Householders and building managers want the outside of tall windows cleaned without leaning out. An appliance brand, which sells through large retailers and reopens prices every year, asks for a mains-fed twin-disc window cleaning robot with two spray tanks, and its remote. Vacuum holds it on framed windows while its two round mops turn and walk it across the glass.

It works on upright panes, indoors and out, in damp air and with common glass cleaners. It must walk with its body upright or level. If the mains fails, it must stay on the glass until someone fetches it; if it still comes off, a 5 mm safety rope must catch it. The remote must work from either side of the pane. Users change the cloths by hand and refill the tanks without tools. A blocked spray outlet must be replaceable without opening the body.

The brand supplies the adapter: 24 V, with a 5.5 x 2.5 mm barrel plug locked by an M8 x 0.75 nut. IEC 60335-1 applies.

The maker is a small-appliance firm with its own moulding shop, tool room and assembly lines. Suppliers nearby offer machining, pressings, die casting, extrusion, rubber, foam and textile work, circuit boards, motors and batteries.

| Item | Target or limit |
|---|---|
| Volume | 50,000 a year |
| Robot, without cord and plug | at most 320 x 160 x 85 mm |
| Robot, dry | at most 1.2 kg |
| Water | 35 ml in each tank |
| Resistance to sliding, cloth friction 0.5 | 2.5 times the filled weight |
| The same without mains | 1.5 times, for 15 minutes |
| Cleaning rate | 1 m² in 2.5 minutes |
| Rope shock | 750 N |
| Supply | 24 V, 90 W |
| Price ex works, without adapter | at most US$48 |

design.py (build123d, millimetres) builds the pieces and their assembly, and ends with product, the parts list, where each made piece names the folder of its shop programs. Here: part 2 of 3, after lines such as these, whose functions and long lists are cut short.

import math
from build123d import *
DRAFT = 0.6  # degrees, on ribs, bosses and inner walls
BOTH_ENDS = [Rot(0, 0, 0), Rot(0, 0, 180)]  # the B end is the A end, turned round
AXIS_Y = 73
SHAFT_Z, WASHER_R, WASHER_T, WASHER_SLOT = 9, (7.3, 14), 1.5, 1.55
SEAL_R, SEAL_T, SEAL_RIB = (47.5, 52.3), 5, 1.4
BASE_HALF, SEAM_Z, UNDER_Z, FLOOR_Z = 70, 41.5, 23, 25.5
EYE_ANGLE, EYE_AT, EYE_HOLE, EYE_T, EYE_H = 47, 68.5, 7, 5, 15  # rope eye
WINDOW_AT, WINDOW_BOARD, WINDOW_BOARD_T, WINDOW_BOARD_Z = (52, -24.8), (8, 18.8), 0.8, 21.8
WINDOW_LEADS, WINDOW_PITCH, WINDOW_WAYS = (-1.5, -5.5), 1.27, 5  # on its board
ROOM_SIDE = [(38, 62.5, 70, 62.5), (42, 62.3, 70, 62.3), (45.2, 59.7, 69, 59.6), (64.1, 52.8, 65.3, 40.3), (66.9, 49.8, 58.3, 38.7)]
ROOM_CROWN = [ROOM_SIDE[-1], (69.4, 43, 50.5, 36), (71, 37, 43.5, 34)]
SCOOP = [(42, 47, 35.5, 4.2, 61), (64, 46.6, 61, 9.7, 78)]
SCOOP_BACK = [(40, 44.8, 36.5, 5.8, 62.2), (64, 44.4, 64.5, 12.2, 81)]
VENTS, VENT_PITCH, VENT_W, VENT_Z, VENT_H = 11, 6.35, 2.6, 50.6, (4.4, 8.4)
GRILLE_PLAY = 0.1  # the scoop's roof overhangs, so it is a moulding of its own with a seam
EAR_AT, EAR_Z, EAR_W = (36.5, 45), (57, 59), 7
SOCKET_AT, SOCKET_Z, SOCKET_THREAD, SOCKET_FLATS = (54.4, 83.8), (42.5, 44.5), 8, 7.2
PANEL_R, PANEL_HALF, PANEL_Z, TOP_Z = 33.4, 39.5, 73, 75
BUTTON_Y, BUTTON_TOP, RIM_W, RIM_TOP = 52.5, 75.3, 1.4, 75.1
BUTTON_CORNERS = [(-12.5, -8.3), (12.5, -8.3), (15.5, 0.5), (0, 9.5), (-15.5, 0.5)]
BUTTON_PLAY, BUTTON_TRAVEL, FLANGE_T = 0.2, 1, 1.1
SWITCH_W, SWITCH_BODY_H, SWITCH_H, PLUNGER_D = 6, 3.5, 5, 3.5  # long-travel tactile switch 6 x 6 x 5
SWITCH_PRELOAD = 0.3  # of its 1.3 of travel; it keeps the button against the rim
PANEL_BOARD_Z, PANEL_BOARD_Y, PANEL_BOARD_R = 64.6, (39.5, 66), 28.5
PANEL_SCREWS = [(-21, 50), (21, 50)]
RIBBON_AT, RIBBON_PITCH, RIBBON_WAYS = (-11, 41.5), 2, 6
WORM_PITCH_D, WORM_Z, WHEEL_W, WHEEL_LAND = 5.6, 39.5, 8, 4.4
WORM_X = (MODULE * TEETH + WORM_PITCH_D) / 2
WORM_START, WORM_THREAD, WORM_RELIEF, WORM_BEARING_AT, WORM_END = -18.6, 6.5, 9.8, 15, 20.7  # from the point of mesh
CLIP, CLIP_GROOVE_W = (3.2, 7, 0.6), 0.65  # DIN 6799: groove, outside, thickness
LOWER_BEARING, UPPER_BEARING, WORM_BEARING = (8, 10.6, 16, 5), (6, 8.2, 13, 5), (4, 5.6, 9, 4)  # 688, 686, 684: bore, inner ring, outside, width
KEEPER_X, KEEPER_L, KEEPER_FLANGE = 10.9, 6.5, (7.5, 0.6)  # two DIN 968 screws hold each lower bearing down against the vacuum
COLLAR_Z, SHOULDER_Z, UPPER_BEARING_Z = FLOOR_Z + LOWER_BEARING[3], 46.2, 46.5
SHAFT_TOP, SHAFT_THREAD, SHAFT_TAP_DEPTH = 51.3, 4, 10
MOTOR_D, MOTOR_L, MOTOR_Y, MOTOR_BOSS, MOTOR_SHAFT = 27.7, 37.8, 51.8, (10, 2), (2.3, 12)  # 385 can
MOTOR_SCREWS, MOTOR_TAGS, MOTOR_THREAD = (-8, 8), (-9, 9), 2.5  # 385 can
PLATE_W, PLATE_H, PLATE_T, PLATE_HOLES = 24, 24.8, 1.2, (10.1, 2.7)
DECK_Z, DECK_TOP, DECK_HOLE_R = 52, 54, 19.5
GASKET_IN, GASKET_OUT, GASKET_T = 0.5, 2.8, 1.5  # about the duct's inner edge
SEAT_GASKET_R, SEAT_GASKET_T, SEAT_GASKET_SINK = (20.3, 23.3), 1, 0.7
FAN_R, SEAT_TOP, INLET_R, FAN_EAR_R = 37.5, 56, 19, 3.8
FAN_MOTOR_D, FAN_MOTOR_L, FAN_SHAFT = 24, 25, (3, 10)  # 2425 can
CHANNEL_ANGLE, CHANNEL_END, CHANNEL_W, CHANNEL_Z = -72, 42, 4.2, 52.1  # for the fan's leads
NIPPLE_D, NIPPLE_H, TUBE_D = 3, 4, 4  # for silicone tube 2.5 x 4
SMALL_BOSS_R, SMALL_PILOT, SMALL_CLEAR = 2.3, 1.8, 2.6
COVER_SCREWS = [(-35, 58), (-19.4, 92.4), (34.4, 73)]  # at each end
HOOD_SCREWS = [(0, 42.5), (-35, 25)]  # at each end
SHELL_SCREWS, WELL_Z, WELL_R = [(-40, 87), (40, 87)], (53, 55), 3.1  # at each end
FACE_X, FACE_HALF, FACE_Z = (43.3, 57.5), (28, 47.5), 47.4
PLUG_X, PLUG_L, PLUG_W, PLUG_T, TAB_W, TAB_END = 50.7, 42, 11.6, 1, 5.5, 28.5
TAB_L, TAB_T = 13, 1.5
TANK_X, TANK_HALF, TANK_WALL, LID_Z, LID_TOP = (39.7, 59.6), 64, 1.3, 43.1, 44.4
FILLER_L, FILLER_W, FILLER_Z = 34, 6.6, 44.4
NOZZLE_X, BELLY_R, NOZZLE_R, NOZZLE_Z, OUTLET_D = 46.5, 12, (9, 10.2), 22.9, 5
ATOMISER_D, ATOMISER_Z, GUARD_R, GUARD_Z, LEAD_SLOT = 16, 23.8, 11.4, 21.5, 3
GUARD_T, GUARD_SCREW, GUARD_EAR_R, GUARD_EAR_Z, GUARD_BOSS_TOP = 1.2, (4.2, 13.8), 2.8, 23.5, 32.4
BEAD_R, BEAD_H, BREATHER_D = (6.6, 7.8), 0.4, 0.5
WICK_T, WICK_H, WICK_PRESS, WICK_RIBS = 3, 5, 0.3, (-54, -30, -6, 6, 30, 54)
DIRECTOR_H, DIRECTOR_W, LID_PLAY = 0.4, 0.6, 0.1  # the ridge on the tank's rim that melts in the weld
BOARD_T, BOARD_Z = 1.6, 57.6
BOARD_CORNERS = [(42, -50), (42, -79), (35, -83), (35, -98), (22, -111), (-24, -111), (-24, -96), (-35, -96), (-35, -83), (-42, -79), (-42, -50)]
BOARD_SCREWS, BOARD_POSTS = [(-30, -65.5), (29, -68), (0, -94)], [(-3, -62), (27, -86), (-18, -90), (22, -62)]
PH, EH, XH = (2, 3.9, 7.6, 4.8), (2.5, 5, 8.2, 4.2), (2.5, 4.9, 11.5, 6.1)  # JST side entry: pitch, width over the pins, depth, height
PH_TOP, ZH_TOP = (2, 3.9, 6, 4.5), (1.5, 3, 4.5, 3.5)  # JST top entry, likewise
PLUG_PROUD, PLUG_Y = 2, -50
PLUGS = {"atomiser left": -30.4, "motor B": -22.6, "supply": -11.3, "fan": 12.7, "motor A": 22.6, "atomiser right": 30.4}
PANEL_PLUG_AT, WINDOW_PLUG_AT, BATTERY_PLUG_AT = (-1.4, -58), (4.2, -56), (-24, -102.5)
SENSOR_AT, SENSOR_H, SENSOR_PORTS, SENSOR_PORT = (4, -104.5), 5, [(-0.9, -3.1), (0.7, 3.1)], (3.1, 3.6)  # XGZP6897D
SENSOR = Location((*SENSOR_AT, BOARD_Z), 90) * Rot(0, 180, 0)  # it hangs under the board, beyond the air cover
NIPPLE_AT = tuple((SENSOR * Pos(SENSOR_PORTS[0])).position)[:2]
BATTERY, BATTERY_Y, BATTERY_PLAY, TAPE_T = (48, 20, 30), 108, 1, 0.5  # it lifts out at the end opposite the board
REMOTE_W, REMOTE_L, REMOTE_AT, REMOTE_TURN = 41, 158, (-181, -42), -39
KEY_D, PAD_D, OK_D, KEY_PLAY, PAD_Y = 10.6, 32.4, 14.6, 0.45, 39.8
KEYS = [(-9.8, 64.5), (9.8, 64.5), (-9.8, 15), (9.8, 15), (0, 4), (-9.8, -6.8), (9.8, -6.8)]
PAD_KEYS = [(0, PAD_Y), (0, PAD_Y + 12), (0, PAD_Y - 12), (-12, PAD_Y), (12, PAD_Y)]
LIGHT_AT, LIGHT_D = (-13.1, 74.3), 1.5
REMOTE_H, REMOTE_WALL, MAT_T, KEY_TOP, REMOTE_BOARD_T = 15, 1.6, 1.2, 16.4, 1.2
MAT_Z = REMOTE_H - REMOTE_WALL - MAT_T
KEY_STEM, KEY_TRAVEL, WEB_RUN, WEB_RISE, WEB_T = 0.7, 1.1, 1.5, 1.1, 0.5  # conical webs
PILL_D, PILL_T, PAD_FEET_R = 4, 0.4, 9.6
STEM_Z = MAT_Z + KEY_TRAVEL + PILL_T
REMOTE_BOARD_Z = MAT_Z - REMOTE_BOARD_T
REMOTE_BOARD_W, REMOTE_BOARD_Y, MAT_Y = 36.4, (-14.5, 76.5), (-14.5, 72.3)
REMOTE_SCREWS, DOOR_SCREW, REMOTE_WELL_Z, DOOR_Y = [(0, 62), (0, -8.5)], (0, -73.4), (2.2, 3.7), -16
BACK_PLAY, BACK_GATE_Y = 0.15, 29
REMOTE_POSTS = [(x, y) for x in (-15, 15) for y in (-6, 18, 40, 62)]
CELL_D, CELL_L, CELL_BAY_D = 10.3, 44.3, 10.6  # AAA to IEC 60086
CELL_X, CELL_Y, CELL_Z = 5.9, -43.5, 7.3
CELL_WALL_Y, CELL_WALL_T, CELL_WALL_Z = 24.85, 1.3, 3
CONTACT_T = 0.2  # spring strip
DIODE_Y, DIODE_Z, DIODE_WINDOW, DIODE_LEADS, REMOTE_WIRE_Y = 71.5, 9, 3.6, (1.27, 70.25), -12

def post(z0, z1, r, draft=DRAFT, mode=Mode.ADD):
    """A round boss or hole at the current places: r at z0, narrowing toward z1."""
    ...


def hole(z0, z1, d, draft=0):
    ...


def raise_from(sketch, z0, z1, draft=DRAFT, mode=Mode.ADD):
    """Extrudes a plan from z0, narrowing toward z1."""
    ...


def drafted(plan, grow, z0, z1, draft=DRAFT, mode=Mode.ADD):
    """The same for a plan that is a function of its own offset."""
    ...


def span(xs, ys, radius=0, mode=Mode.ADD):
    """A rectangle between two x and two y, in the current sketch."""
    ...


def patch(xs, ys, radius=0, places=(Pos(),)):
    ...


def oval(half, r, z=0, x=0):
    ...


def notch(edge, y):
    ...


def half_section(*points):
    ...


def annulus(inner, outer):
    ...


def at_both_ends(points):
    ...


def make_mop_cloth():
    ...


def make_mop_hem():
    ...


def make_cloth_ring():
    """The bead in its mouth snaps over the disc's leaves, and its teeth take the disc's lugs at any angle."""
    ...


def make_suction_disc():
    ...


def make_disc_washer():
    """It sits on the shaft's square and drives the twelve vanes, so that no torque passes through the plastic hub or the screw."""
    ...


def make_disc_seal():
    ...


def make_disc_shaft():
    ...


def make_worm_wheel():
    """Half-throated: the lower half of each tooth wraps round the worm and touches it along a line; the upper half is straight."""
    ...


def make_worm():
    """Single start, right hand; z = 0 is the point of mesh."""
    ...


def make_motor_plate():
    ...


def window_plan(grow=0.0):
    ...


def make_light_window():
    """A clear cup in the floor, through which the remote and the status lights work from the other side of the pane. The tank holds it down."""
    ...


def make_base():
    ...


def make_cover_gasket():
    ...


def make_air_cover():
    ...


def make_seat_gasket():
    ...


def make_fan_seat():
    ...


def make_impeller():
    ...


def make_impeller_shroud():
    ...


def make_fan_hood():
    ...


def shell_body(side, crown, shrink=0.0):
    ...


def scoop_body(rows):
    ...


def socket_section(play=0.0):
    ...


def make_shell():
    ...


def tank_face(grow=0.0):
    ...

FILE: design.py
def vent_slots():
    with BuildPart() as slots:
        with BuildSketch(Plane.YZ.offset(SCOOP_BACK[0][0])):
            for k in range(VENTS):
                place = k - VENTS // 2
                high = VENT_H[1] - (VENT_H[1] - VENT_H[0]) * (place / (VENTS // 2)) ** 2
                with Locations((place * VENT_PITCH, VENT_Z + high / 2)):
                    RectangleRounded(VENT_W, high, 1)
        extrude(amount=3, taper=-1)
    return slots.part


def grille_ears():
    with BuildPart() as ears:
        with BuildSketch(Plane.YZ.offset(EAR_AT[0] - EAR_W / 2)):
            with Locations((EAR_AT[1], sum(EAR_Z) / 2), (-EAR_AT[1], sum(EAR_Z) / 2)):
                Rectangle(EAR_W, EAR_Z[1] - EAR_Z[0] - 0.07)
        extrude(amount=17, taper=-0.55)
    return ears.part


def make_flank_grille():
    """The floor of the scoop, with the vents and the tank's window."""
    with BuildPart() as grille:
        add(scoop_body(SCOOP_BACK))
        add(shell_body(ROOM_SIDE, ROOM_CROWN, GRILLE_PLAY), mode=Mode.INTERSECT)
        add(grille_ears())
        add(scoop_body(SCOOP), mode=Mode.SUBTRACT)
        add(vent_slots(), mode=Mode.SUBTRACT)
        raise_from(tank_face(0.2), LID_Z, SCOOP[0][1] + 0.2, 0, Mode.SUBTRACT)
        with Locations(EAR_AT, (EAR_AT[0], -EAR_AT[1])):
            hole(EAR_Z[0] - 1, EAR_Z[1] + 1, SMALL_CLEAR)
    return grille.part


def button_plan(grow=0.0):
    with BuildSketch() as plan:
        with Locations((0, BUTTON_Y)):
            Polygon(*BUTTON_CORNERS, align=None)
        fillet(plan.vertices().sort_by(Axis.Y)[-1], 10)
        fillet(plan.vertices().group_by(Axis.Y)[0] + plan.vertices().group_by(Axis.Y)[1], 5)
        if grow:
            offset(amount=grow)
    return plan.sketch


def make_panel():
    with BuildPart() as panel:
        raise_from(oval(PANEL_HALF, PANEL_R), PANEL_Z, TOP_Z, 0)
        fillet(panel.edges().group_by(Axis.Z)[-1], 0.6)
        raise_from(button_plan(0.05), PANEL_Z, TOP_Z, 0, Mode.SUBTRACT)
        with Locations(*PANEL_SCREWS):
            post(PANEL_Z, PANEL_BOARD_Z + BOARD_T, SMALL_BOSS_R)
            hole(PANEL_BOARD_Z + BOARD_T, PANEL_Z, SMALL_PILOT, DRAFT)
    return panel.part


def make_button_rim():
    """Guides the button, and carries the status light up round it."""
    with BuildPart() as rim:
        raise_from(button_plan(1.2), PANEL_Z - FLANGE_T, PANEL_Z, 0)
        raise_from(button_plan(), PANEL_Z, RIM_TOP, 0)
        drafted(button_plan, 0.03 - RIM_W, PANEL_Z - FLANGE_T, RIM_TOP, mode=Mode.SUBTRACT)
    return rim.part


def make_power_button():
    board, flange, under = PANEL_BOARD_Z + BOARD_T, PANEL_Z - FLANGE_T, BUTTON_TOP - 1.6
    with BuildPart() as button:
        raise_from(button_plan(), flange - FLANGE_T, flange, 0)
        drafted(button_plan, -RIM_W - BUTTON_PLAY, flange, BUTTON_TOP)
        fillet(button.edges().group_by(Axis.Z)[-1], 0.4)
        drafted(button_plan, -RIM_W - BUTTON_PLAY - 1.3, flange - FLANGE_T, under, 1, Mode.SUBTRACT)
        with Locations((0, BUTTON_Y)):
            post(under, board + SWITCH_H - SWITCH_PRELOAD, 1.3, 1)
    return button.part


# ---- Tanks

def tank_plan(grow=0.0):
    with BuildSketch() as plan:
        span((TANK_X[0] - grow, TANK_X[1] + grow), (-TANK_HALF - grow, TANK_HALF + grow), 4 + grow)
        with Locations((NOZZLE_X, 0)):
            Circle(BELLY_R + grow)
    return plan.sketch


def energy_director():
    """The tank is moulded with this ridge all round its rim; it melts flat as the lid is welded on."""
    rows = (LID_Z, DIRECTOR_W), (LID_Z + DIRECTOR_H, 0.06)
    with BuildPart() as ridge:
        for side, mode in ((1, Mode.ADD), (-1, Mode.SUBTRACT)):
            loft([Pos(0, 0, z) * tank_plan((side * width - TANK_WALL) / 2) for z, width in rows], ruled=True, mode=mode)
    return ridge.part


def weld_flash():
    """What was the ridge, after welding: it fills the gap round the lid's tongue."""
    deep = DIRECTOR_H * DIRECTOR_W / 2 / LID_PLAY
    with BuildPart() as flash:
        raise_from(tank_plan(-TANK_WALL / 2), LID_Z, LID_Z - deep, 0)
        raise_from(tank_plan(-TANK_WALL - LID_PLAY), LID_Z, LID_Z - deep, 0, Mode.SUBTRACT)
    return flash.part


def make_tank(welded=True):
    foot = lambda lift: half_section((TANK_X[1] - 2.6 - 0.4 * lift, FLOOR_Z + lift), (TANK_X[1] + 1, FLOOR_Z + lift), (TANK_X[1] + 1, FLOOR_Z + 3.6 + 1.4 * lift))
    with BuildPart() as water:
        drafted(tank_plan, -TANK_WALL, LID_Z, FLOOR_Z + TANK_WALL)
        extrude(foot(TANK_WALL), TANK_HALF, both=True, mode=Mode.SUBTRACT)
    with BuildPart() as tank:
        drafted(tank_plan, 0, LID_Z, FLOOR_Z)
        extrude(foot(0), TANK_HALF, both=True, mode=Mode.SUBTRACT)
        add(water.part, mode=Mode.SUBTRACT)
        add(weld_flash() if welded else energy_director())
        grip = WICK_T / 2 - WICK_PRESS
        for side in (1, -1):  # ribs that grip the wick
            ribs = patch((NOZZLE_X + side * grip, NOZZLE_X + side * (grip + 1.3)), (-2, 2), places=[Pos(0, y) for y in WICK_RIBS])
            raise_from(ribs, FLOOR_Z + TANK_WALL, FLOOR_Z + TANK_WALL + WICK_H + 1, 1.5)
        with Locations((NOZZLE_X, 0)):
            post(FLOOR_Z, NOZZLE_Z, NOZZLE_R[1], 0)
            hole(NOZZLE_Z, FLOOR_Z, 2 * NOZZLE_R[0])
            hole(FLOOR_Z, FLOOR_Z + TANK_WALL, OUTLET_D)
            with Locations(*at_both_ends([GUARD_SCREW])):  # blind, so the water stays in
                post(FLOOR_Z + TANK_WALL, GUARD_BOSS_TOP, SMALL_BOSS_R)
                hole(FLOOR_Z, GUARD_BOSS_TOP - TANK_WALL, SMALL_PILOT, DRAFT)
        raise_from(patch((NOZZLE_X - BELLY_R, NOZZLE_X), (-LEAD_SLOT / 2, LEAD_SLOT / 2)), NOZZLE_Z, ATOMISER_Z + 0.4, 0, Mode.SUBTRACT)
    return tank.part


def filler(grow=0.0):
    return oval((FILLER_L - FILLER_W) / 2, FILLER_W / 2 + grow, x=PLUG_X)


def make_tank_lid():
    with BuildPart() as lid:
        raise_from(tank_plan(), LID_Z, LID_TOP, 0)
        raise_from(tank_plan(-TANK_WALL - LID_PLAY), LID_Z, LID_Z - 1, 0)  # the tongue that locates it for welding
        raise_from(tank_plan(-TANK_WALL - 1.2), LID_Z - 1, LID_Z, 0, Mode.SUBTRACT)
        raise_from(tank_face(), LID_TOP, FACE_Z)
        fillet(lid.edges().group_by(Axis.Z)[-1], 0.5)
        raise_from(tank_face(-TANK_WALL), LID_Z, FACE_Z - TANK_WALL, 1, Mode.SUBTRACT)
        raise_from(filler(1.1), FACE_Z - TANK_WALL, FILLER_Z, 1)
        raise_from(filler(), FILLER_Z, FACE_Z, 0, Mode.SUBTRACT)
    return lid.part


def make_fill_plug():
    with BuildPart() as plug:
        raise_from(oval((PLUG_L - PLUG_W) / 2, PLUG_W / 2, x=PLUG_X), FACE_Z, FACE_Z + PLUG_T, 0)
        fillet(plug.edges().group_by(Axis.Z)[-1], 0.4)
        raise_from(patch((PLUG_X - TAB_W / 2, PLUG_X + TAB_W / 2), (TAB_END - TAB_L, TAB_END), TAB_W / 2 - 0.2), FACE_Z, FACE_Z + TAB_T, 0)  # the pull tab stands proud of the cap
        fillet(plug.edges().group_by(Axis.Z)[-1], 0.3)
        raise_from(filler(0.2), FACE_Z, FILLER_Z - 0.8, 0)  # squeezed 0.2 a side
        chamfer(plug.edges().group_by(Axis.Z)[0], 0.5)
        raise_from(filler(-1.4), FILLER_Z - 0.8, FACE_Z, 2, Mode.SUBTRACT)
        with Locations((PLUG_X, 0)):  # lets air in as the water is sprayed
            hole(FACE_Z, FACE_Z + PLUG_T, BREATHER_D)
    return plug.part


def wick_plan():
    """Seen from the side: it lies along the floor, and its tongue presses on the mesh."""
    with BuildSketch() as plan:
        span((3 - TANK_HALF, TANK_HALF - 3), (FLOOR_Z + TANK_WALL, FLOOR_Z + TANK_WALL + WICK_H), 1)
        span((-2.2, 2.2), (ATOMISER_Z + 0.2 - WICK_PRESS, FLOOR_Z + TANK_WALL + 2), 0.5)
    return plan.sketch


def make_wick():
    with BuildPart() as wick:
        extrude(wick_plan(), WICK_T)
    return wick.part


def make_atomiser_seat():
    """The disc lies in the step; the guard presses its rim, and squeezes the bead above it on the tank by a fifth."""
    r = ATOMISER_D / 2
    with BuildPart() as seat:
        revolve(half_section((r, NOZZLE_Z), (NOZZLE_R[0], NOZZLE_Z), (NOZZLE_R[0], FLOOR_Z), (BEAD_R[1], FLOOR_Z), (BEAD_R[1] - 0.2, FLOOR_Z + BEAD_H),
                             (BEAD_R[0] + 0.2, FLOOR_Z + BEAD_H), (BEAD_R[0], FLOOR_Z), (4, FLOOR_Z), (4, ATOMISER_Z + 0.2), (r, ATOMISER_Z + 0.2)), Axis.Z)
        raise_from(patch((-NOZZLE_R[1], 0), (-LEAD_SLOT / 2, LEAD_SLOT / 2)), NOZZLE_Z, ATOMISER_Z + 0.2, 0, Mode.SUBTRACT)
    return seat.part


def guard_ears(grow=0.0):
    with BuildSketch() as plan:
        SlotCenterPoint((0, 0), GUARD_SCREW, 2 * (GUARD_EAR_R + grow))
        Circle(GUARD_R - 0.5, mode=Mode.SUBTRACT)
    return plan.sketch


def make_atomiser_guard():
    """Its two screws are reached from outside, so the mesh can be changed."""
    r, floor, bore = ATOMISER_D / 2, GUARD_Z + GUARD_T, NOZZLE_R[1] + 0.1
    with BuildPart() as guard:
        revolve(half_section((3.8, GUARD_Z), (GUARD_R - 0.3, GUARD_Z), (GUARD_R - 0.1, GUARD_Z + 0.2), (GUARD_R, FLOOR_Z), (bore, FLOOR_Z), (bore, floor),
                             (r - 0.2, floor), (r - 0.3, ATOMISER_Z), (r - 1.3, ATOMISER_Z), (r - 1.4, floor), (3, floor)), Axis.Z)
        raise_from(guard_ears(), GUARD_EAR_Z, FLOOR_Z, 0)
        with Locations(*at_both_ends([GUARD_SCREW])):
            hole(GUARD_EAR_Z, FLOOR_Z, SMALL_CLEAR)
        raise_from(patch((-BELLY_R, 0), (-LEAD_SLOT / 2, LEAD_SLOT / 2)), floor, FLOOR_Z, 0, Mode.SUBTRACT)
    return guard.part


# ---- Boards

def board(plan, holes, d, thickness=BOARD_T):
    with BuildPart() as bare:
        extrude(plan, thickness, dir=(0, 0, 1))
        with Locations(*holes):
            hole(0, thickness, d)
    return bare.part


def make_main_board():
    with BuildSketch() as plan:
        Polygon(*BOARD_CORNERS[::-1], align=None)
        fillet(plan.vertices(), 1)
    return board(plan.sketch, BOARD_SCREWS, 2.7)


def make_panel_board():
    with BuildSketch() as plan:
        with Locations((0, PANEL_HALF)):
            Circle(PANEL_BOARD_R)
        span((-25, 25), PANEL_BOARD_Y, 1, Mode.INTERSECT)
    return board(plan.sketch, PANEL_SCREWS, 2.7)


def make_window_board():
    with BuildPart() as bare:
        extrude(window_plan(), WINDOW_BOARD_T)
    return bare.part


def make_remote_board():
    return board(patch((-REMOTE_BOARD_W / 2, REMOTE_BOARD_W / 2), REMOTE_BOARD_Y, 1), REMOTE_SCREWS, 2 * SMALL_BOSS_R + 0.3, REMOTE_BOARD_T)


# ---- Remote

def remote_plan(inset, ys=None):
    x, y = REMOTE_W / 2 - inset, REMOTE_L / 2 - inset
    return patch((-x, x), (max(-y, ys[0]), min(y, ys[1])) if ys else (-y, y), 0.8)


def make_remote_case():
    under = REMOTE_H - REMOTE_WALL
    with BuildPart() as case:
        raise_from(remote_plan(0), 0, REMOTE_H)
        fillet(case.edges().group_by(Axis.Z)[-1], 0.5)
        raise_from(remote_plan(REMOTE_WALL), 0, under, mode=Mode.SUBTRACT)
        for y in (BACK_GATE_Y, CELL_Y):
            raise_from(notch(REMOTE_W / 2 - REMOTE_WALL - BACK_PLAY, y), 0, REMOTE_WALL + 0.5, 0, Mode.SUBTRACT)
        for side in (1, -1):  # the cells' bay
            y = CELL_Y + side * CELL_WALL_Y
            raise_from(patch((-12, 12), (y - CELL_WALL_T / 2 - 0.05, y + CELL_WALL_T / 2 + 0.05)), under, CELL_WALL_Z, 0.5)
            raise_from(patch((-REMOTE_W / 2 + 1, REMOTE_W / 2 - 1), (CELL_Y + side * 13 - 0.6, CELL_Y + side * 13 + 0.6)), under, CELL_Z - 1)
        for x in (-CELL_X, CELL_X):
            with Locations(Location((x, CELL_Y, CELL_Z), (90, 0, 0))):
                Cylinder(CELL_BAY_D / 2, CELL_L, mode=Mode.SUBTRACT)
            raise_from(patch((x - CELL_BAY_D / 2 - 0.05, x + CELL_BAY_D / 2 + 0.05), (CELL_Y - 15, CELL_Y + 15)), CELL_Z - 1, CELL_Z + 0.5, 0, Mode.SUBTRACT)
        with Locations(*REMOTE_SCREWS, DOOR_SCREW):
            post(under, REMOTE_WELL_Z[1], SMALL_BOSS_R)
            hole(REMOTE_WELL_Z[1], under, SMALL_PILOT, DRAFT)
        for places, d in ((KEYS, KEY_D), ([(0, PAD_Y)], PAD_D)):
            with Locations(*places):
                hole(under, REMOTE_H, d + 2 * KEY_PLAY)
                hole(under, under + 1.1, d + 2 * KEY_PLAY + 2.6, 50)  # room for the web
        with Locations(LIGHT_AT):
            hole(under, REMOTE_H, LIGHT_D)
        with Locations(Location((0, REMOTE_L / 2, DIODE_Z), (90, 0, 0))):
            Cylinder(DIODE_WINDOW / 2, 5, mode=Mode.SUBTRACT)
    return case.part


def remote_wells(places):
    with Locations(*places):
        post(REMOTE_WALL, REMOTE_WELL_Z[1], 3.5, 2)
        hole(0, REMOTE_WELL_Z[0], 4.8, 2)
        hole(REMOTE_WELL_Z[0], REMOTE_WELL_Z[1], SMALL_CLEAR)


def make_remote_back():
    with BuildPart() as back:
        raise_from(remote_plan(REMOTE_WALL + BACK_PLAY, (DOOR_Y + 0.1, REMOTE_L)), 0, REMOTE_WALL, 0)
        remote_wells(REMOTE_SCREWS)
        for x, y in REMOTE_POSTS:  # hold the board against the keys
            raise_from(patch((x - 0.65, x + 0.65), (y - 4, y + 4)), REMOTE_WALL, REMOTE_BOARD_Z)
    return back.part


def make_battery_door():
    with BuildPart() as door:
        raise_from(remote_plan(REMOTE_WALL + BACK_PLAY, (-REMOTE_L, DOOR_Y - 0.1)), 0, REMOTE_WALL, 0)
        remote_wells([DOOR_SCREW])
        for side in (1, -1):  # tongues that hook behind the back
            raise_from(patch((side * 12, side * 17), (DOOR_Y - 2, DOOR_Y + 2)), REMOTE_WALL, REMOTE_WALL + 1.3, 0)
        raise_from(patch((-10, 10), (CELL_Y - 0.6, CELL_Y + 0.6)), REMOTE_WALL, CELL_Z - CELL_BAY_D / 2, 0)
    return door.part


def make_key_mat():
    """Each key stands on a conical web, which clicks over before its pill meets the board. z = 0 is the end of the stems."""
    sole, top, cap = MAT_Z - STEM_Z, MAT_Z + MAT_T - STEM_Z, KEY_TOP - STEM_Z
    ok_r, ring_r, ok_foot, knee = OK_D / 2, OK_D / 2 + 1, 2 * KEY_STEM, KEY_STEM - WEB_RISE
    half, across = REMOTE_W / 2 - REMOTE_WALL - 0.3, WEB_T * math.hypot(WEB_RUN, WEB_RISE) / WEB_RISE
    with BuildPart() as mat:
        raise_from(patch((-half, half), MAT_Y, 1), sole, top, 0)
        for places, r in ((KEYS, KEY_D / 2), ([(0, PAD_Y)], PAD_D / 2)):
            key = half_section((0, sole), (r + WEB_RUN, sole), (r + WEB_RUN, knee), (r, KEY_STEM), (r - 0.03, cap), (0, cap))
            hollow = half_section((0, sole), (r - across + WEB_RUN + 0.4, sole), (r - across + WEB_RUN, knee), (r - across, KEY_STEM), (0, KEY_STEM))
            with Locations(*places):
                add(revolve(key, Axis.Z, mode=Mode.PRIVATE))
                add(revolve(hollow, Axis.Z, mode=Mode.PRIVATE), mode=Mode.SUBTRACT)
        with Locations((0, PAD_Y)):  # the middle key has a web of its own, and the ring stands on four feet
            post(KEY_STEM, KEY_STEM - 0.4, PAD_FEET_R + 1, 0)
            add(revolve(half_section((ok_r - 0.03, cap), (ok_r, ok_foot), (ring_r, ok_foot - 0.6), (ring_r + 0.03, cap)), Axis.Z, mode=Mode.PRIVATE), mode=Mode.SUBTRACT)
            add(revolve(half_section((0, KEY_STEM - 0.4), (ring_r, KEY_STEM - 0.4), (ok_r - 0.9, ok_foot), (0, ok_foot)), Axis.Z, mode=Mode.PRIVATE), mode=Mode.SUBTRACT)
            with PolarLocations(PAD_FEET_R, 4, 45):
                post(KEY_STEM, sole, 0.9, 3)
        fillet(mat.edges().group_by(Axis.Z)[-1], 0.5)
        with Locations(*KEYS, *PAD_KEYS):
            post(ok_foot, 0, PILL_D / 2 + 0.3, 2)
        for y in {y for _, y in KEYS} | {PAD_Y}:  # grooves let the air out from under the keys
            raise_from(patch((-half, half), (y - 0.5, y + 0.5)), sole, sole + 0.3, 0, Mode.SUBTRACT)
        with Locations(*REMOTE_SCREWS):
            hole(sole, top, 2 * SMALL_BOSS_R + 0.1)
    return mat.part


# ---- Bought parts

def make_screw(d, length, head_d, head_h, point=0.3):
    with BuildPart() as screw:
        post(0, head_h, head_d / 2, 0)
        fillet(screw.edges().sort_by(Axis.Z)[-1], 0.45 * head_h)
        revolve(half_section((0, 0), (0, -length), (d / 2 - min(point, 0.4 * d), -length), (d / 2, point - length), (d / 2, 0)), Axis.Z)
        with Locations(*[Location((0, 0, head_h), (0, 0, a)) for a in (0, 90)]):
            Box(0.52 * head_d, 0.12 * head_d, head_h, mode=Mode.SUBTRACT)
    return screw.part


def make_keeper_screw():
    with BuildPart() as screw:
        add(make_screw(2.9, KEEPER_L, 5, 2.35, 2.3))
        post(0, KEEPER_FLANGE[1], KEEPER_FLANGE[0] / 2, 0)
    return screw.part


def make_inner_ring(bore, inner, outside, width):
    with BuildPart() as ring:
        extrude(annulus(bore / 2, inner / 2), width)
    return ring.part


def make_outer_ring(bore, inner, outside, width):
    with BuildPart() as ring:
        extrude(annulus(inner / 2 + 0.2, outside / 2), width)
        chamfer(ring.edges().filter_by(GeomType.CIRCLE).group_by(SortBy.RADIUS)[-1], 0.2)
        for face, inward in ((0, 0.15), (width, -0.15)):  # the seals lie below the faces
            hole(face, face + inward, outside - (outside - bore) / 4)
    return ring.part


def make_clip():
    groove, outside, thickness = CLIP
    with BuildPart() as clip:
        with BuildSketch():
            add(annulus(groove / 2, outside / 2))
            Polygon((0, -1.35), (1.4, -1.35), (3.2, -1.5), (outside, -1.5), (outside, 1.5), (3.2, 1.5), (1.4, 1.35), (0, 1.35), align=None, mode=Mode.SUBTRACT)
        extrude(amount=thickness)
    return clip.part


def make_drive_motor():
    with BuildPart() as motor:
        post(0, 5.5 - MOTOR_L, MOTOR_D / 2, 0)
        fillet(motor.edges().sort_by(Axis.Z)[-1], 0.9)
        post(0, -MOTOR_L, MOTOR_D / 2 - 0.5, 0)  # end cap
        post(MOTOR_BOSS[1], -MOTOR_L - 2.5, MOTOR_BOSS[0] / 2, 0)
        hole(MOTOR_BOSS[1], -3, MOTOR_SHAFT[0] + 0.04)
        with Locations(*[(x, 0, -MOTOR_L - 2) for x in MOTOR_TAGS]):
            Box(0.4, 2.8, 4)
        with Locations(*[(x, 0) for x in MOTOR_SCREWS]):
            hole(0, -3.5, MOTOR_THREAD)
    return motor.part


def make_fan_motor():
    with BuildPart() as motor:
        post(0, -FAN_MOTOR_L, FAN_MOTOR_D / 2, 0)
        chamfer(motor.edges().filter_by(GeomType.CIRCLE), 0.6)
        post(0, 1, 4, 0)
        hole(1, -3, FAN_SHAFT[0] + 0.04)
        with Locations(*[(x, 0) for x in MOTOR_SCREWS]):
            hole(0, -3.5, MOTOR_THREAD)
    return motor.part


def make_motor_shaft(d, length):
    with BuildPart() as shaft:
        post(-2.9, length, d / 2, 0)
        chamfer(shaft.edges().sort_by(Axis.Z)[-1], 0.2)
    return shaft.part


def make_atomiser():
    with BuildPart() as disc:
        post(0, 0.2, ATOMISER_D / 2, 0)
        raise_from(annulus(3.5, 6), 0, -0.6, 0)  # the piezo ring
    return disc.part


def make_battery():
    with BuildPart() as pack:
        Box(*BATTERY, align=(Align.CENTER, Align.CENTER, Align.MIN))
        fillet(pack.edges(), 2.5)
    return pack.part


def make_battery_tape():
    with BuildPart() as tape:
        Box(BATTERY[0] - 6, BATTERY[1] - 6, TAPE_T, align=(Align.CENTER, Align.CENTER, Align.MIN))
    return tape.part


def make_dc_socket():
    """For a 5.5 x 2.5 barrel plug, whose nut screws on the nose."""
    with BuildPart() as socket:
        raise_from(socket_section(), 0, -8, 0)
        post(0, 6.5, SOCKET_THREAD / 2, 0)
        post(0, 1.5, 5, 0)
        post(-8, -9, 3.25, 0)
        hole(6.5, -3, 5.7)
        post(-3, 5, 1.22, 0)
        with Locations((0, -2, -10.5), (0, 2, -10.5)):
            Box(2, 0.4, 3)
    return socket.part


def make_socket_nut():
    with BuildPart() as nut:
        with BuildSketch():
            RegularPolygon(5, 6, major_radius=False, rotation=30)
            Circle(SOCKET_THREAD / 2, mode=Mode.SUBTRACT)
        extrude(amount=2)
    return nut.part


def make_plug(family, ways):
    pitch, over, depth, high = family
    half = (pitch * (ways - 1) + over) / 2
    with BuildPart() as plug:
        raise_from(patch((-half, half), (-depth, 0)), 0, high, 0)
        raise_from(patch((0.5 - half, half - 0.5), (0, PLUG_PROUD)), 0.6, high - 0.6, 0)
        raise_from(patch((-0.8, 0.8), (-3, PLUG_PROUD)), high - 0.6, high + 0.2, 0)  # key
    return plug.part


def make_pressure_sensor():
    with BuildPart() as sensor:
        raise_from(patch((-3.5, 3.5), (-5.4, 5.4), 0.5), 0, SENSOR_H, 0)
        with Locations(*SENSOR_PORTS):
            post(SENSOR_H, SENSOR_H + SENSOR_PORT[1], SENSOR_PORT[0] / 2, 0)
    return sensor.part


def make_key_pill():
    with BuildPart() as pill:
        post(0, PILL_T, PILL_D / 2, 0)
    return pill.part


def make_switch():
    with BuildPart() as body:
        Box(SWITCH_W, SWITCH_W, SWITCH_BODY_H, align=(Align.CENTER, Align.CENTER, Align.MIN))
        hole(SWITCH_BODY_H, SWITCH_BODY_H - 0.8 - BUTTON_TRAVEL, PLUNGER_D + 0.2)
        with Locations((0, -2.25, 0.15), (0, 2.25, 0.15)):
            Box(9, 0.7, 0.3)
    return body.part


def make_switch_plunger():
    with BuildPart() as plunger:
        post(SWITCH_BODY_H - 0.8, SWITCH_H - SWITCH_PRELOAD, PLUNGER_D / 2, 0)
    return plunger.part


def make_cell():
    with BuildPart() as cell:
        post(0, CELL_L - 1.2, CELL_D / 2, 0)
        chamfer(cell.edges().filter_by(GeomType.CIRCLE), 0.4)
        post(CELL_L - 1.2, CELL_L, 1.85, 0)
    return cell.part


def make_cell_contact():
    """A leaf that clips over the bay's end wall; it is drawn 0.7 into the cell, so that the shortest one is still pressed."""
    w, t, z = CELL_WALL_T / 2 - 0.05, CONTACT_T, CELL_WALL_Z
    with BuildPart() as contact:
        with BuildSketch(Plane.YZ):
            Polygon((w, 10), (w, z), (-w, z), (-w, 12.3), (-1.3, 12.3), (-3.4, CELL_Z), (-2.3, 4.5), (t - 2.3, 4.6), (t - 3.4, CELL_Z), (-1.15, 12.3 - t), (-w - t, 12.3 - t), (-w - t, z - t), (w + t, z - t), (w + t, 10), align=None)
        extrude(amount=3.2, both=True)
    return contact.part


def make_infrared_diode():
    with BuildPart() as diode:
        with Locations(Rot(-90, 0, 0)):
            post(0, 1, 1.9, 0)
            post(1, 3.7, 1.5, 0)
            with Locations((0, 0, 3.7)):
                Sphere(1.5)
        bends = [Pos(side * DIODE_LEADS[0], DIODE_LEADS[1] - DIODE_Y) for side in (1, -1)]
        raise_from(patch((-0.25, 0.25), (-0.25, 1.5), places=bends), -0.25, 0.25, 0)
        raise_from(patch((-0.25, 0.25), (-0.25, 0.25), places=bends), 0, REMOTE_BOARD_Z - DIODE_Z, 0)
    return diode.part


def lead(d, finish, *points, start=None, end=None, on="chassis"):
    """A lead through its points; each has the heading of the arc through it and its neighbours."""
    runs = [Vector(b) - Vector(a) for a, b in zip(points, points[1:])]
    ways = [Vector(start) if start else runs[0], *[a / a.dot(a) + b / b.dot(b) for a, b in zip(runs, runs[1:])], Vector(end) if end else runs[-1]]
    return {"d": d, "finish": finish, "through": [[on, list(p), list(w.normalized())] for p, w in zip(points, ways)]}


def abreast(offset, *points):
    """The way of one wire of a flat bundle: so far to the left of the middle one, or by a point's fourth number times as far."""
    middle = [Vector(point[:3]) for point in points]
    ways = [Vector(0, 0, 1).cross(b - a).normalized() for a, b in zip([middle[0], *middle], [*middle[1:], middle[-1]])]
    return [tuple(at + offset * (*point, 1)[3] * left) for at, point, left in zip(middle, points, ways)]


def copies(name, count=2):
    return [f"{name}-{k + 1}" for k in range(count)]


def copies_in(steps):
    return [name for step in steps for name in (copies_in(step["steps"]) if "group" in step else step["put"]) if not name.startswith("@")]


if __name__ == "__main__":
    UP, DOWN, AFT = (0, 0, 1), (0, 0, -1), (0, -1, 0)
    flip = Rot(180, 0, 0)
    axes = [end * Pos(0, AXIS_Y) for end in BOTH_ENDS]
    worms = [end * Location(Plane((WORM_X, AXIS_Y, WORM_Z), (-1, 0, 0), (0, 1, 0))) for end in BOTH_ENDS]
    motors = [end * Location(Plane((WORM_X, MOTOR_Y, WORM_Z), UP, (0, 1, 0))) for end in BOTH_ENDS]
    nozzles = [end * Pos(NOZZLE_X, 0) for end in BOTH_ENDS]
    socket = Pos(*SOCKET_AT, SOCKET_Z[1])
    remote = Location(REMOTE_AT, REMOTE_TURN)
    board_top = BOARD_Z + BOARD_T
    plug_at = {name: Pos(x, PLUG_Y, board_top) for name, x in PLUGS.items()}
    upright = lambda at, family: Location(Plane((at[0] - family[3] / 2, at[1], board_top + family[2]), (0, 1, 0), (1, 0, 0)))

    cloth, hem, ring, disc, seal = make_mop_cloth(), make_mop_hem(), make_cloth_ring(), make_suction_disc(), make_disc_seal()
    shaft, wheel, worm, plate = make_disc_shaft(), make_worm_wheel(), make_worm(), make_motor_plate()
    motor, motor_shaft, washer, clip = make_drive_motor(), make_motor_shaft(*MOTOR_SHAFT), make_disc_washer(), make_clip()

    inner = {size: make_inner_ring(*size) for size in (LOWER_BEARING, UPPER_BEARING, WORM_BEARING)}
    outer = {size: make_outer_ring(*size) for size in inner}
    tank, lid, plug, wick, grille = make_tank(), make_tank_lid(), make_fill_plug(), make_wick(), make_flank_grille()
    seat, atomiser, guard = make_atomiser_seat(), make_atomiser(), make_atomiser_guard()
    screw, long_screw, small_screw = make_screw(2.9, 9.5, 5.5, 2.4, 2.3), make_screw(2.9, 13, 5.5, 2.4, 2.3), make_screw(2.2, 6.5, 4.2, 1.8, 1.8)
    disc_screw, motor_screw, fan_screw, keeper = make_screw(4, 8, 8, 3.1, 0.5), make_screw(2.5, 4, 5, 2.1), make_screw(2.5, 5, 5, 2.1), make_keeper_screw()
    two_way, motor_plug, cell, contact, pill = make_plug(PH, 2), make_plug(EH, 2), make_cell(), make_cell_contact(), make_key_pill()

    assembly = Compound(children=[
        Pos() * make_base(),  # Base-1
        Pos() * make_shell(),  # Shell-1
        *[end * grille for end in BOTH_ENDS],  # Flank grille
        Pos() * make_panel(),  # Panel-1
        Pos() * make_button_rim(),  # Button rim-1
        Pos() * make_power_button(),  # Power button-1
        Pos(0, 0, PANEL_BOARD_Z) * make_panel_board(),  # Panel board-1
        Pos(0, BUTTON_Y, PANEL_BOARD_Z + BOARD_T) * make_switch(),  # Power switch-1
        Pos(0, BUTTON_Y, PANEL_BOARD_Z + BOARD_T) * make_switch_plunger(),  # Switch plunger-1
        *[axis * cloth for axis in axes],  # Mop cloth
        *[axis * hem for axis in axes],  # Mop hem
        *[axis * ring for axis in axes],  # Cloth ring
        *[axis * disc for axis in axes],  # Suction disc
        *[axis * Pos(0, 0, UNDER_Z - SEAL_T) * seal for axis in axes],  # Disc seal
        *[axis * Pos(0, 0, SHAFT_Z) * washer for axis in axes],  # Disc washer
        *[axis * Pos(0, 0, SHAFT_Z) * flip * disc_screw for axis in axes],  # Disc screw
        *[axis * shaft for axis in axes],  # Disc shaft
        *[axis * wheel for axis in axes],  # Worm wheel
        *[axis * Pos(0, 0, FLOOR_Z) * inner[LOWER_BEARING] for axis in axes],  # Lower bearing inner ring
        *[axis * Pos(0, 0, FLOOR_Z) * outer[LOWER_BEARING] for axis in axes],  # Lower bearing outer ring
        *[axis * Pos(x, 0, COLLAR_Z) * keeper for axis in axes for x in (-KEEPER_X, KEEPER_X)],  # Keeper screw
        *[axis * Pos(0, 0, UPPER_BEARING_Z) * inner[UPPER_BEARING] for axis in axes],  # Upper bearing inner ring
        *[axis * Pos(0, 0, UPPER_BEARING_Z) * outer[UPPER_BEARING] for axis in axes],  # Upper bearing outer ring
        *[place * worm for place in worms],  # Worm
        *[place * Pos(0, 0, WORM_BEARING_AT) * inner[WORM_BEARING] for place in worms],  # Worm bearing inner ring
        *[place * Pos(0, 0, WORM_BEARING_AT) * outer[WORM_BEARING] for place in worms],  # Worm bearing outer ring
        *[place * Pos(0, 0, WORM_BEARING_AT + WORM_BEARING[3]) * clip for place in worms],  # Worm clip
        *[place * motor for place in motors],  # Drive motor
        *[place * motor_shaft for place in motors],  # Drive motor shaft
        *[place * plate for place in motors],  # Motor plate
        *[place * Pos(x, 0, PLATE_T) * motor_screw for place in motors for x in MOTOR_SCREWS],  # Motor screw, thread lock
        Pos(0, 0, DECK_Z - GASKET_T) * make_cover_gasket(),  # Cover gasket-1
        Pos() * make_air_cover(),  # Air cover-1
        *[Pos(x, y, DECK_TOP) * screw for x, y in at_both_ends(COVER_SCREWS)],  # Cover screw
        Pos(0, 0, DECK_TOP - SEAT_GASKET_SINK) * make_seat_gasket(),  # Seat gasket-1
        Pos() * make_fan_seat(),  # Fan motor seat-1
        Pos(0, 0, DECK_TOP) * make_fan_motor(),  # Fan motor-1
        Pos(0, 0, DECK_TOP) * make_motor_shaft(*FAN_SHAFT),  # Fan motor shaft-1
        *[Pos(x, 0, SEAT_TOP) * fan_screw for x in MOTOR_SCREWS],  # Fan screw, thread lock
        Pos() * make_impeller(),  # Impeller-1
        Pos() * make_impeller_shroud(),  # Impeller shroud-1
        Pos() * make_fan_hood(),  # Fan hood-1
        *[Pos(x, y, SEAT_TOP + 2) * long_screw for x, y in at_both_ends(HOOD_SCREWS)],  # Hood screw
        *[end * tank for end in BOTH_ENDS],  # Tank
        *[end * lid for end in BOTH_ENDS],  # Tank lid
        *[Pos(x, 0) * plug for x in (0, -2 * PLUG_X)],  # Fill plug
        *[place * Location(Plane((-WICK_T / 2, 0, 0), (0, 1, 0), (1, 0, 0))) * wick for place in nozzles],  # Wick
        *[place * seat for place in nozzles],  # Atomiser seat
        *[place * Pos(0, 0, ATOMISER_Z) * atomiser for place in nozzles],  # Atomiser
        *[place * guard for place in nozzles],  # Atomiser guard
        *[place * Pos(x, y, GUARD_EAR_Z) * flip * small_screw for place in nozzles for x, y in at_both_ends([GUARD_SCREW])],  # Guard screw
        Pos(0, 0, BOARD_Z) * make_main_board(),  # Main board-1
        *[plug_at[name] * two_way for name in ("atomiser right", "atomiser left")],  # Two-way connector
        *[plug_at[name] * motor_plug for name in ("motor A", "motor B")],  # Motor connector
        plug_at["fan"] * make_plug(EH, 3),  # Fan connector-1
        upright(PANEL_PLUG_AT, PH_TOP) * make_plug(PH_TOP, RIBBON_WAYS),  # Panel connector-1
        upright(WINDOW_PLUG_AT, ZH_TOP) * make_plug(ZH_TOP, WINDOW_WAYS),  # Window connector-1
        plug_at["supply"] * make_plug(XH, 4),  # Supply connector-1
        Location((*BATTERY_PLUG_AT, board_top), 90) * make_plug(XH, 3),  # Battery connector-1
        SENSOR * make_pressure_sensor(),  # Pressure sensor-1
        Pos(WINDOW_AT) * make_light_window(),  # Light window-1
        Pos(*WINDOW_AT, WINDOW_BOARD_Z) * make_window_board(),  # Window board-1
        Pos(0, BATTERY_Y, FLOOR_Z) * make_battery_tape(),  # Battery tape-1
        Pos(0, BATTERY_Y, FLOOR_Z + TAPE_T) * make_battery(),  # Battery-1
        socket * make_dc_socket(),  # DC socket-1
        Pos(*SOCKET_AT, SOCKET_Z[0] - 2) * make_socket_nut(),  # Socket nut-1
        *[Pos(x, y, board_top) * small_screw for x, y in BOARD_SCREWS],  # Board screw
        *[Pos(x, y, PANEL_BOARD_Z) * flip * small_screw for x, y in PANEL_SCREWS],  # Panel screw
        *[end * Pos(EAR_AT[0], y, EAR_Z[0]) * flip * small_screw for end in BOTH_ENDS for y in (EAR_AT[1], -EAR_AT[1])],  # Grille screw
        *[Pos(x, y, WELL_Z[0]) * flip * screw for x, y in at_both_ends(SHELL_SCREWS)],  # Shell screw
        remote * make_remote_case(),  # Remote case-1
        remote * Pos(0, 0, STEM_Z) * make_key_mat(),  # Key mat-1
        *[remote * Pos(x, y, STEM_Z - PILL_T) * pill for x, y in KEYS + PAD_KEYS],  # Key pill
        remote * Pos(0, 0, REMOTE_BOARD_Z) * make_remote_board(),  # Remote board-1
        remote * Pos(0, DIODE_Y, DIODE_Z) * make_infrared_diode(),  # Infrared diode-1
        remote * make_remote_back(),  # Remote back-1
        remote * make_battery_door(),  # Battery door-1
        *[remote * Pos(0, CELL_Y) * end * Pos(x, CELL_WALL_Y) * contact for end in BOTH_ENDS for x in (-CELL_X, CELL_X)],  # Cell contact
        *[remote * Pos(0, CELL_Y) * end * Location((CELL_X, -CELL_L / 2, CELL_Z), (-90, 0, 0)) * cell for end in BOTH_ENDS],  # Cell
        *[remote * Pos(x, y, REMOTE_WELL_Z[0]) * flip * small_screw for x, y in (*REMOTE_SCREWS, DOOR_SCREW)],  # Remote screw
    ])

    # Leads. k counts the wires of one plug from its middle.
    mouth, wire_z, power_z = PLUG_Y + PLUG_PROUD, board_top + PH[3] / 2, board_top + EH[3] / 2
    tag_y = MOTOR_Y - MOTOR_L - 4
    along_channel = lambda r, side, z: tuple(Vector(r, side, z).rotate(Axis.Z, CHANNEL_ANGLE))
    pads_x, pads_y = (a + b for a, b in zip(WINDOW_AT, WINDOW_LEADS))
    pair = ((-1, "black pvc"), (1, "red pvc"))
    on_remote = lambda *points: [tuple((remote * Pos(p)).position) for p in points]
    remote_way = lambda *way: tuple(Vector(way).rotate(Axis.Z, REMOTE_TURN))
    leads = [
        # The supply lead (two wires a pole) and the panel's are long enough for the shell to lie beside the base while they are plugged in
        *[lead(1.4, colour, (SOCKET_AT[0] - 1, SOCKET_AT[1] + 2 * pole, SOCKET_Z[1] - 10.5 + 0.7 * (2 * pole + k)),
               *abreast(0.75 * k, (46.5, 77, 36.5), (44, 71, 45), (40.5, 66, 56), (32, 57, 61.5), (28.2, 42, 66.5), (22, 27, 69.2), (-3, -8, 69.1), (PLUGS["supply"], -28, 69.1, 1.3), (PLUGS["supply"], -36.5, 69, 1.7),
                        (PLUGS["supply"], -42, 65.2, 1.7), (PLUGS["supply"], mouth, board_top + 3, 1.7)), start=(-1, -1, 0), end=AFT)
          for k, pole, colour in ((-3, 1, "red pvc"), (-1, 1, "red pvc"), (1, -1, "black pvc"), (3, -1, "black pvc"))],
        *[lead(1.3, colour, (-BATTERY[0] / 2, BATTERY_Y - 4 - 1.5 * k, 47), (-31 + k, 102.5 - 1.5 * k, 50.5), (-32 + 1.5 * k, 93, 56.5), (-31 + 1.5 * k, 80, 58.8), (-31 + 1.5 * k, 57, 61.5), (-29.4 + 1.5 * k, 42, 66.5), (-25 + 1.5 * k, 27, 69.8),
               (-23 + 1.5 * k, 12, 70), (-22 + 1.5 * k, -30, 69.8), (-25 + 1.5 * k, -58, 66.8), (-32 + 1.5 * k, -84, 64.5), (-33.5 + 1.5 * k, -94.5, 63.2), (BATTERY_PLUG_AT[0] - PLUG_PROUD, BATTERY_PLUG_AT[1] + XH[0] * k, board_top + 3),
               start=(-1, 0, 0), end=(1, 0, 0)) for k, colour in (*pair, (0, "white pvc"))],
        *[lead(1.1, colour, (WORM_X, tag_y, WORM_Z + 9 * k), (30, 7.5, 41 + 7.5 * k), (33.3, 3, 46.5 + 3.2 * k), (35.6, -3, 50.5 + k), (37.4, -11.5, 54.5 + 0.8 * k), (36, -19, 62.4 + 0.8 * k),
               (28 + k, -34, 62.5), (PLUGS["motor A"] + EH[0] * k / 2, mouth, power_z), start=(2, -1, 0), end=AFT) for k, colour in pair],
        *[lead(1.1, colour, (-WORM_X, -tag_y, WORM_Z + 9 * k), (-30, -8.5, 41 + 7.5 * k), (-34, -9.5, 45.5 + 4.5 * k), (-36.3 - 0.6 * k, -13.5, 52.5 + 1.5 * k), (-35.5 - 0.6 * k, -20, 60 + 0.5 * k), (-28 - k, -33, wire_z),
               (PLUGS["motor B"] - EH[0] * k / 2, mouth, power_z), start=(-2, 1, 0), end=AFT) for k, colour in pair],
        *[lead(0.8, colour, (s * (NOZZLE_X - 6), 0.5 * k, ATOMISER_Z - 0.5), (s * 37, 0.5 * k, ATOMISER_Z - 0.5), (s * 33.8, 0.5 * k, 24.5), (s * 32.3, 0.5 * k, 27.5), (s * 33, 0.5 * k - 4.5, 43.5), (s * 37.8, 0.5 * k - 6, 49), (s * 39, 0.5 * k - 7.5, 54.5),
               (s * 38.7, 0.5 * k - 12, 61), (s * 37.5, -22, 64.8 + 0.5 * k), (s * (31 + 0.7 * k), -37, 63), (s * (PLUGS["atomiser right"] + k), mouth, wire_z), start=(-s, 0, 0), end=AFT) for s in (1, -1) for k, colour in pair],
        *[lead(1.2, colour, *[along_channel(r, 1.3 * k, z) for r, z in ((FAN_MOTOR_D / 2, 32), (14.6, 37), (14.6, 42), (14.6, 47.5), (16, 51.3), (19.8, CHANNEL_Z + 0.65), (24, CHANNEL_Z + 0.65), (34, CHANNEL_Z + 0.65), (37.5, CHANNEL_Z + 0.9))],
               (PLUGS["fan"] + 1.8 * k, -41.6, 56.8), (PLUGS["fan"] + EH[0] * k, mouth, power_z), start=along_channel(1, 0, 0.6), end=AFT) for k, colour in ((1, "yellow pvc"), (0, "blue pvc"), (-1, "green pvc"))],
        *[lead(0.9, "grey pvc", *abreast(0.5 * k, (*RIBBON_AT, PANEL_BOARD_Z + BOARD_T, 2), (RIBBON_AT[0], 37, 71, 2), (-9, 29.5, 71.6, 1.3), (-2, 26, 71.6), (8, 26, 71.6), (15, 19, 71.6), (8, 12, 71.6), (-7, 12, 71.6), (-14, 5, 71.6), (-7, -2, 71.6),
                                         (9, -2, 71.6), (17, -10, 71.6), (17, -30, 71.8), (17, -49, 71.8), (10, PANEL_PLUG_AT[1], 71.8, 1.5), (3, PANEL_PLUG_AT[1], 71.6, 2), (*PANEL_PLUG_AT, board_top + PH_TOP[2] + PLUG_PROUD, 2)), start=UP, end=DOWN)
          for k in range(1 - RIBBON_WAYS, RIBBON_WAYS, RIBBON_PITCH)],
        *[lead(0.8, "grey pvc", (pads_x, pads_y + WINDOW_PITCH * k, WINDOW_BOARD_Z + WINDOW_BOARD_T), *[(x, y + k, z) for x, y, z in ((pads_x - 0.8, pads_y, FLOOR_Z - 1.4), (pads_x - 2.7, pads_y, FLOOR_Z - 0.7), (43, pads_y, FLOOR_Z - 0.6), (39.6, pads_y - 0.5, FLOOR_Z - 0.5), (36.6, -32, 28.5),
                                                                                                                              (36, -36.5, 42), (36, -37.7, 56), (32, -42.8, 66.6), (18, -53, 68.6))],
               (8, WINDOW_PLUG_AT[1] + ZH_TOP[0] * k, 68.8), (WINDOW_PLUG_AT[0], WINDOW_PLUG_AT[1] + ZH_TOP[0] * k, board_top + ZH_TOP[2] + PLUG_PROUD), start=UP, end=DOWN) for k in range(-2, 3)],
        lead(TUBE_D, "clear silicone", (*NIPPLE_AT, FLOOR_Z + NIPPLE_H), (*NIPPLE_AT, BOARD_Z - SENSOR_H - SENSOR_PORT[1])),
        *[lead(0.8, colour, *on_remote((k * CELL_X, CELL_Y + CELL_WALL_Y + 0.8, 7.5), (k * CELL_X, REMOTE_WIRE_Y, REMOTE_BOARD_Z)), start=remote_way(0, 1, 0), on="mop A") for k, colour in pair],
        lead(0.8, "black pvc", *on_remote((-CELL_X, CELL_Y - CELL_WALL_Y - 1.2, 8), (CELL_X, CELL_Y - CELL_WALL_Y - 1.2, 8)), on="mop A"),
    ]

    made = lambda folder, material, finish: {"folder": folder, "material": material, "finish": finish}
    tapped = [{"male": False, "d": MOTOR_THREAD, "pitch": 0.45, "from": [x, 0, 0], "to": [x, 0, -3.5]} for x in MOTOR_SCREWS]
    drive_motor = "brushed DC motor 385, 24 V, 7500 rpm, 85 mN m at stall, with suppression capacitors and PTC protector"
    fan_motor = "brushless fan motor 2425, 1400 rpm/V, 24 V 55 W, two ball bearings, knurled shaft"
    switch = "long-travel tactile switch 6 x 6 x 5, surface mount, 1.3 mm, 5 N, with return spring"
    dc_socket = "locking DC barrel socket 5.5 x 2.5 with threaded nose, M8 x 0.75 with two flats, 24 V 5 A"
    connector = lambda name, entry="side": {"bought": f"JST {name} {entry}-entry connector, socket and plug", "material": "PA6", "finish": "white plastic", "grams": 0.5}
    each = lambda *pairs: [[f"{a}-{k}", f"{b}-{k}", how] for a, b, how in pairs for k in (1, 2)]
    mop = lambda k: [f"{name}-{k}" for name in ("Disc shaft", "Worm wheel", "Lower bearing inner ring", "Upper bearing inner ring", "Suction disc", "Disc washer", "Disc screw", "Cloth ring", "Mop cloth", "Mop hem")]
    rotor = lambda k: [f"{name}-{k}" for name in ("Worm", "Drive motor shaft", "Worm bearing inner ring", "Worm clip")]
    put = lambda names, way=None, travel=60: {"put": [names] if isinstance(names, str) else names, **({"from": list(way), "travel": travel} if way else {})}
    rings = lambda name, k: [f"{name} inner ring-{k}", f"{name} outer ring-{k}"]
    two = lambda name, k: [f"{name}-{2 * k - 1}", f"{name}-{2 * k}"]
    connectors = [*copies("Two-way connector"), *copies("Motor connector"), "Fan connector-1", "Panel connector-1", "Window connector-1", "Supply connector-1", "Battery connector-1"]
    pills = copies("Key pill", len(KEYS + PAD_KEYS))
    rope_way = tuple(Vector(1, 0, 0).rotate(Axis.Z, EYE_ANGLE))
    ENDS = ((1, "A", 1), (2, "B", -1))  # copy, name, side

    robot_steps = [
        put("Base-1"),
        *[put(rings("Lower bearing", k), UP) for k in (1, 2)], put(copies("Keeper screw", 4), UP),
        put(copies("Disc shaft"), UP), put(copies("Worm wheel"), UP),
        *[step for k, n, s in ENDS for step in (
            {"group": f"drive {n}", "steps": [
                put([f"Drive motor-{k}", f"Drive motor shaft-{k}"]), put(f"Motor plate-{k}", (0, s, 0), 25), put(two("Motor screw, thread lock", k), (0, s, 0), 25),
                put(f"Worm-{k}", (0, s, 0), 25), put(rings("Worm bearing", k), (0, s, 0), 15), put(f"Worm clip-{k}", (s, 0, 0), 15)]},
            put(f"@drive {n}", UP))],
        {"group": "light window", "steps": [put("Light window-1"), put("Window board-1", UP, 15)]}, put("@light window", UP),
        {"group": "cover", "steps": [put("Air cover-1"), *[put(rings("Upper bearing", k), DOWN, 25) for k in (1, 2)], put("Cover gasket-1", DOWN, 25)]},
        put("@cover", UP), put(copies("Cover screw", 6), UP, 25),
        *[step for k in (1, 2) for step in (
            {"group": f"tank {k}", "steps": [put(f"Tank-{k}"), put(f"Wick-{k}", UP, 30), put(f"Tank lid-{k}", UP, 15), put(f"Atomiser seat-{k}", DOWN, 15),
                                             put(f"Atomiser-{k}", DOWN, 15), put(f"Atomiser guard-{k}", DOWN, 15), put(two("Guard screw", k), DOWN, 15), put(f"Fill plug-{k}", UP, 15)]},
            put(f"@tank {k}", UP))],
        {"group": "impeller", "steps": [put("Impeller-1"), put("Impeller shroud-1", DOWN, 15)]},
        {"group": "fan", "steps": [put("Fan motor seat-1"), put("Seat gasket-1", DOWN, 15), put(["Fan motor-1", "Fan motor shaft-1"], DOWN, 30), put(copies("Fan screw, thread lock"), UP, 20), put("@impeller", UP, 20)]},
        put("@fan", UP), put("Fan hood-1", UP, 30), put(copies("Hood screw", 4), UP, 30),
        put("Battery tape-1", UP), put("Battery-1", UP),
        {"group": "main board", "steps": [put("Main board-1"), put("Pressure sensor-1", DOWN, 15), put(connectors, UP, 15)]},
        put("@main board", UP, 30), put(copies("Board screw", 3), UP, 25),
        {"group": "panel board", "steps": [put("Panel board-1"), put(["Power switch-1", "Switch plunger-1"], UP, 15)]},
        {"group": "panel", "steps": [put("Panel-1"), put("Button rim-1", DOWN, 20), put("Power button-1", DOWN, 20), put("@panel board", DOWN, 20), put(copies("Panel screw"), DOWN, 20)]},
        {"group": "shell", "steps": [put("Shell-1"), put("DC socket-1", UP, 45), put("Socket nut-1", DOWN, 25), put(copies("Flank grille"), DOWN, 35), put(copies("Grille screw", 4), DOWN, 35), put("@panel", UP, 25)]},
        put("@shell", UP), put(copies("Shell screw", 4), DOWN),
        put(copies("Disc seal"), DOWN, 25), put(copies("Suction disc"), DOWN, 25), put(copies("Disc washer"), DOWN, 25), put(copies("Disc screw"), DOWN, 25),
        *[step for k in (1, 2) for step in (
            {"group": f"cloth {k}", "steps": [put(f"Mop cloth-{k}"), put(f"Mop hem-{k}", UP, 15)]},
            {"group": f"mop {k}", "steps": [put(f"Cloth ring-{k}"), put(f"@cloth {k}", DOWN, 20)]},
            put(f"@mop {k}", DOWN, 30))],
    ]
    remote_steps = [
        {"group": "remote board", "steps": [put("Remote board-1"), put("Infrared diode-1", DOWN, 15)]},
        {"group": "keys", "steps": [put("Key mat-1"), put(pills, DOWN, 10)]},
        {"group": "remote", "steps": [
            put("Remote case-1"), put("@keys", DOWN, 25), put("@remote board", DOWN, 25), put(copies("Cell contact", 4), DOWN, 25), put("Remote back-1", DOWN, 25),
            put(copies("Remote screw"), DOWN, 20), put(copies("Cell"), DOWN, 25),
            {"put": ["Battery door-1"], "turn": {"at": on_remote((0, DOOR_Y, REMOTE_WALL))[0], "axis": remote_way(1, 0, 0), "angle": 12}, "from": remote_way(0, -1, -0.25), "travel": 40},
            put("Remote screw-3", DOWN, 20)]},
        put("@remote", UP, 30),
    ]
    moving = {"mop A": mop(1), "mop B": mop(2), "worm A": rotor(1), "worm B": rotor(2),
              "impeller": ["Impeller-1", "Impeller shroud-1", "Fan motor shaft-1"], "button": ["Power button-1"], "plunger": ["Switch plunger-1"], "plug A": ["Fill plug-1"], "plug B": ["Fill plug-2"]}
    chassis = [name for name in copies_in(robot_steps) if name not in sum(moving.values(), [])]

    product = {
        "name": "Twin-disc window cleaning robot with remote",
        "yearly": 50000,
        "pieces": {
            "Base": made("base", "PC-ABS V0", "#5e5e60 plastic"),
            "Shell": made("shell", "PC-ABS V0", "#f6f6f6 plastic"),
            "Flank grille": made("flank_grille", "ABS", "#f6f6f6 plastic"),
            "Panel": made("panel", "PC", "#141414 plastic"),
            "Button rim": made("button_rim", "PC", "#d8d8d8 plastic"),
            "Power button": made("power_button", "ABS", "#505052 plastic"),
            "Panel board": made("panel_board", "FR4", "green plastic"),
            "Power switch": {"bought": switch, "material": "PA6", "finish": "black plastic", "grams": 0.25},
            "Switch plunger": {"bought": switch, "material": "acetal (POM)", "finish": "grey plastic", "grams": 0.03},
            "Mop cloth": made("mop_cloth", "fabric", "#7c7c7c fabric"),
            "Mop hem": {"bought": "elastic microfibre pile binding, 4 thick", "material": "fabric", "finish": "#7c7c7c fabric", "grams": 6},
            "Cloth ring": made("cloth_ring", "ABS", "#1e1e1e plastic"),
            "Suction disc": made("suction_disc", "ABS", "#1e1e1e plastic"),
            "Disc seal": made("disc_seal", "foam", "black foam"),  # soft foam of 5 kPa; the PTFE film on its running face isn't drawn
            "Disc washer": made("disc_washer", "galvanised steel DX51D", "zinc steel"),
            "Disc screw": {"bought": "ISO7045 M4x8"},  # with a thread-locking patch; its head seats on the steel shaft's end
            "Disc shaft": {**made("disc_shaft", "free-cutting steel 11SMnPb30", "nickel"), "threads": [{"male": False, "d": SHAFT_THREAD, "pitch": 0.7, "from": [0, 0, SHAFT_Z], "to": [0, 0, SHAFT_Z + SHAFT_TAP_DEPTH]}]},
            "Worm wheel": made("worm_wheel", "acetal (POM)", "#efece0 plastic"),
            "Lower bearing inner ring": {"bought": "BEARING 688"},  # ordered as 688-2RS, whose seals keep the vacuum
            "Lower bearing outer ring": {"bought": "BEARING 688"},
            "Keeper screw": {"bought": "flange-head tapping screw DIN 968 ST2.9 x 6.5", "material": "steel", "finish": "zinc steel", "grams": 0.6,
                             "threads": [{"male": True, "d": 2.9, "pitch": -1.1, "from": [0, 0, 0], "to": [0, 0, -KEEPER_L]}]},
            "Upper bearing inner ring": {"bought": "BEARING 686"},
            "Upper bearing outer ring": {"bought": "BEARING 686"},
            "Worm": made("worm", "brass C360", "brass"),  # runs in silicone grease
            "Worm bearing inner ring": {"bought": "BEARING 684"},
            "Worm bearing outer ring": {"bought": "BEARING 684"},
            "Worm clip": {"bought": "DIN6799 3.2"},
            "Drive motor": {"bought": drive_motor, "material": "steel", "finish": "zinc steel", "grams": 74, "threads": tapped},
            "Drive motor shaft": {"bought": drive_motor, "material": "steel", "finish": "steel", "grams": 0.5},
            "Motor plate": made("motor_plate", "galvanised steel DX51D", "zinc steel"),
            "Motor screw, thread lock": {"bought": "ISO7045 M2.5x4"},
            "Cover gasket": made("cover_gasket", "foam", "black foam"),
            "Air cover": made("air_cover", "PC-ABS V0", "#2c2c2e plastic"),
            "Cover screw": {"bought": "TAPPING 2.9x9.5"},
            "Seat gasket": made("seat_gasket", "foam", "black foam"),
            "Fan motor seat": made("fan_seat", "PA6-GF30", "#1e1e1e plastic"),
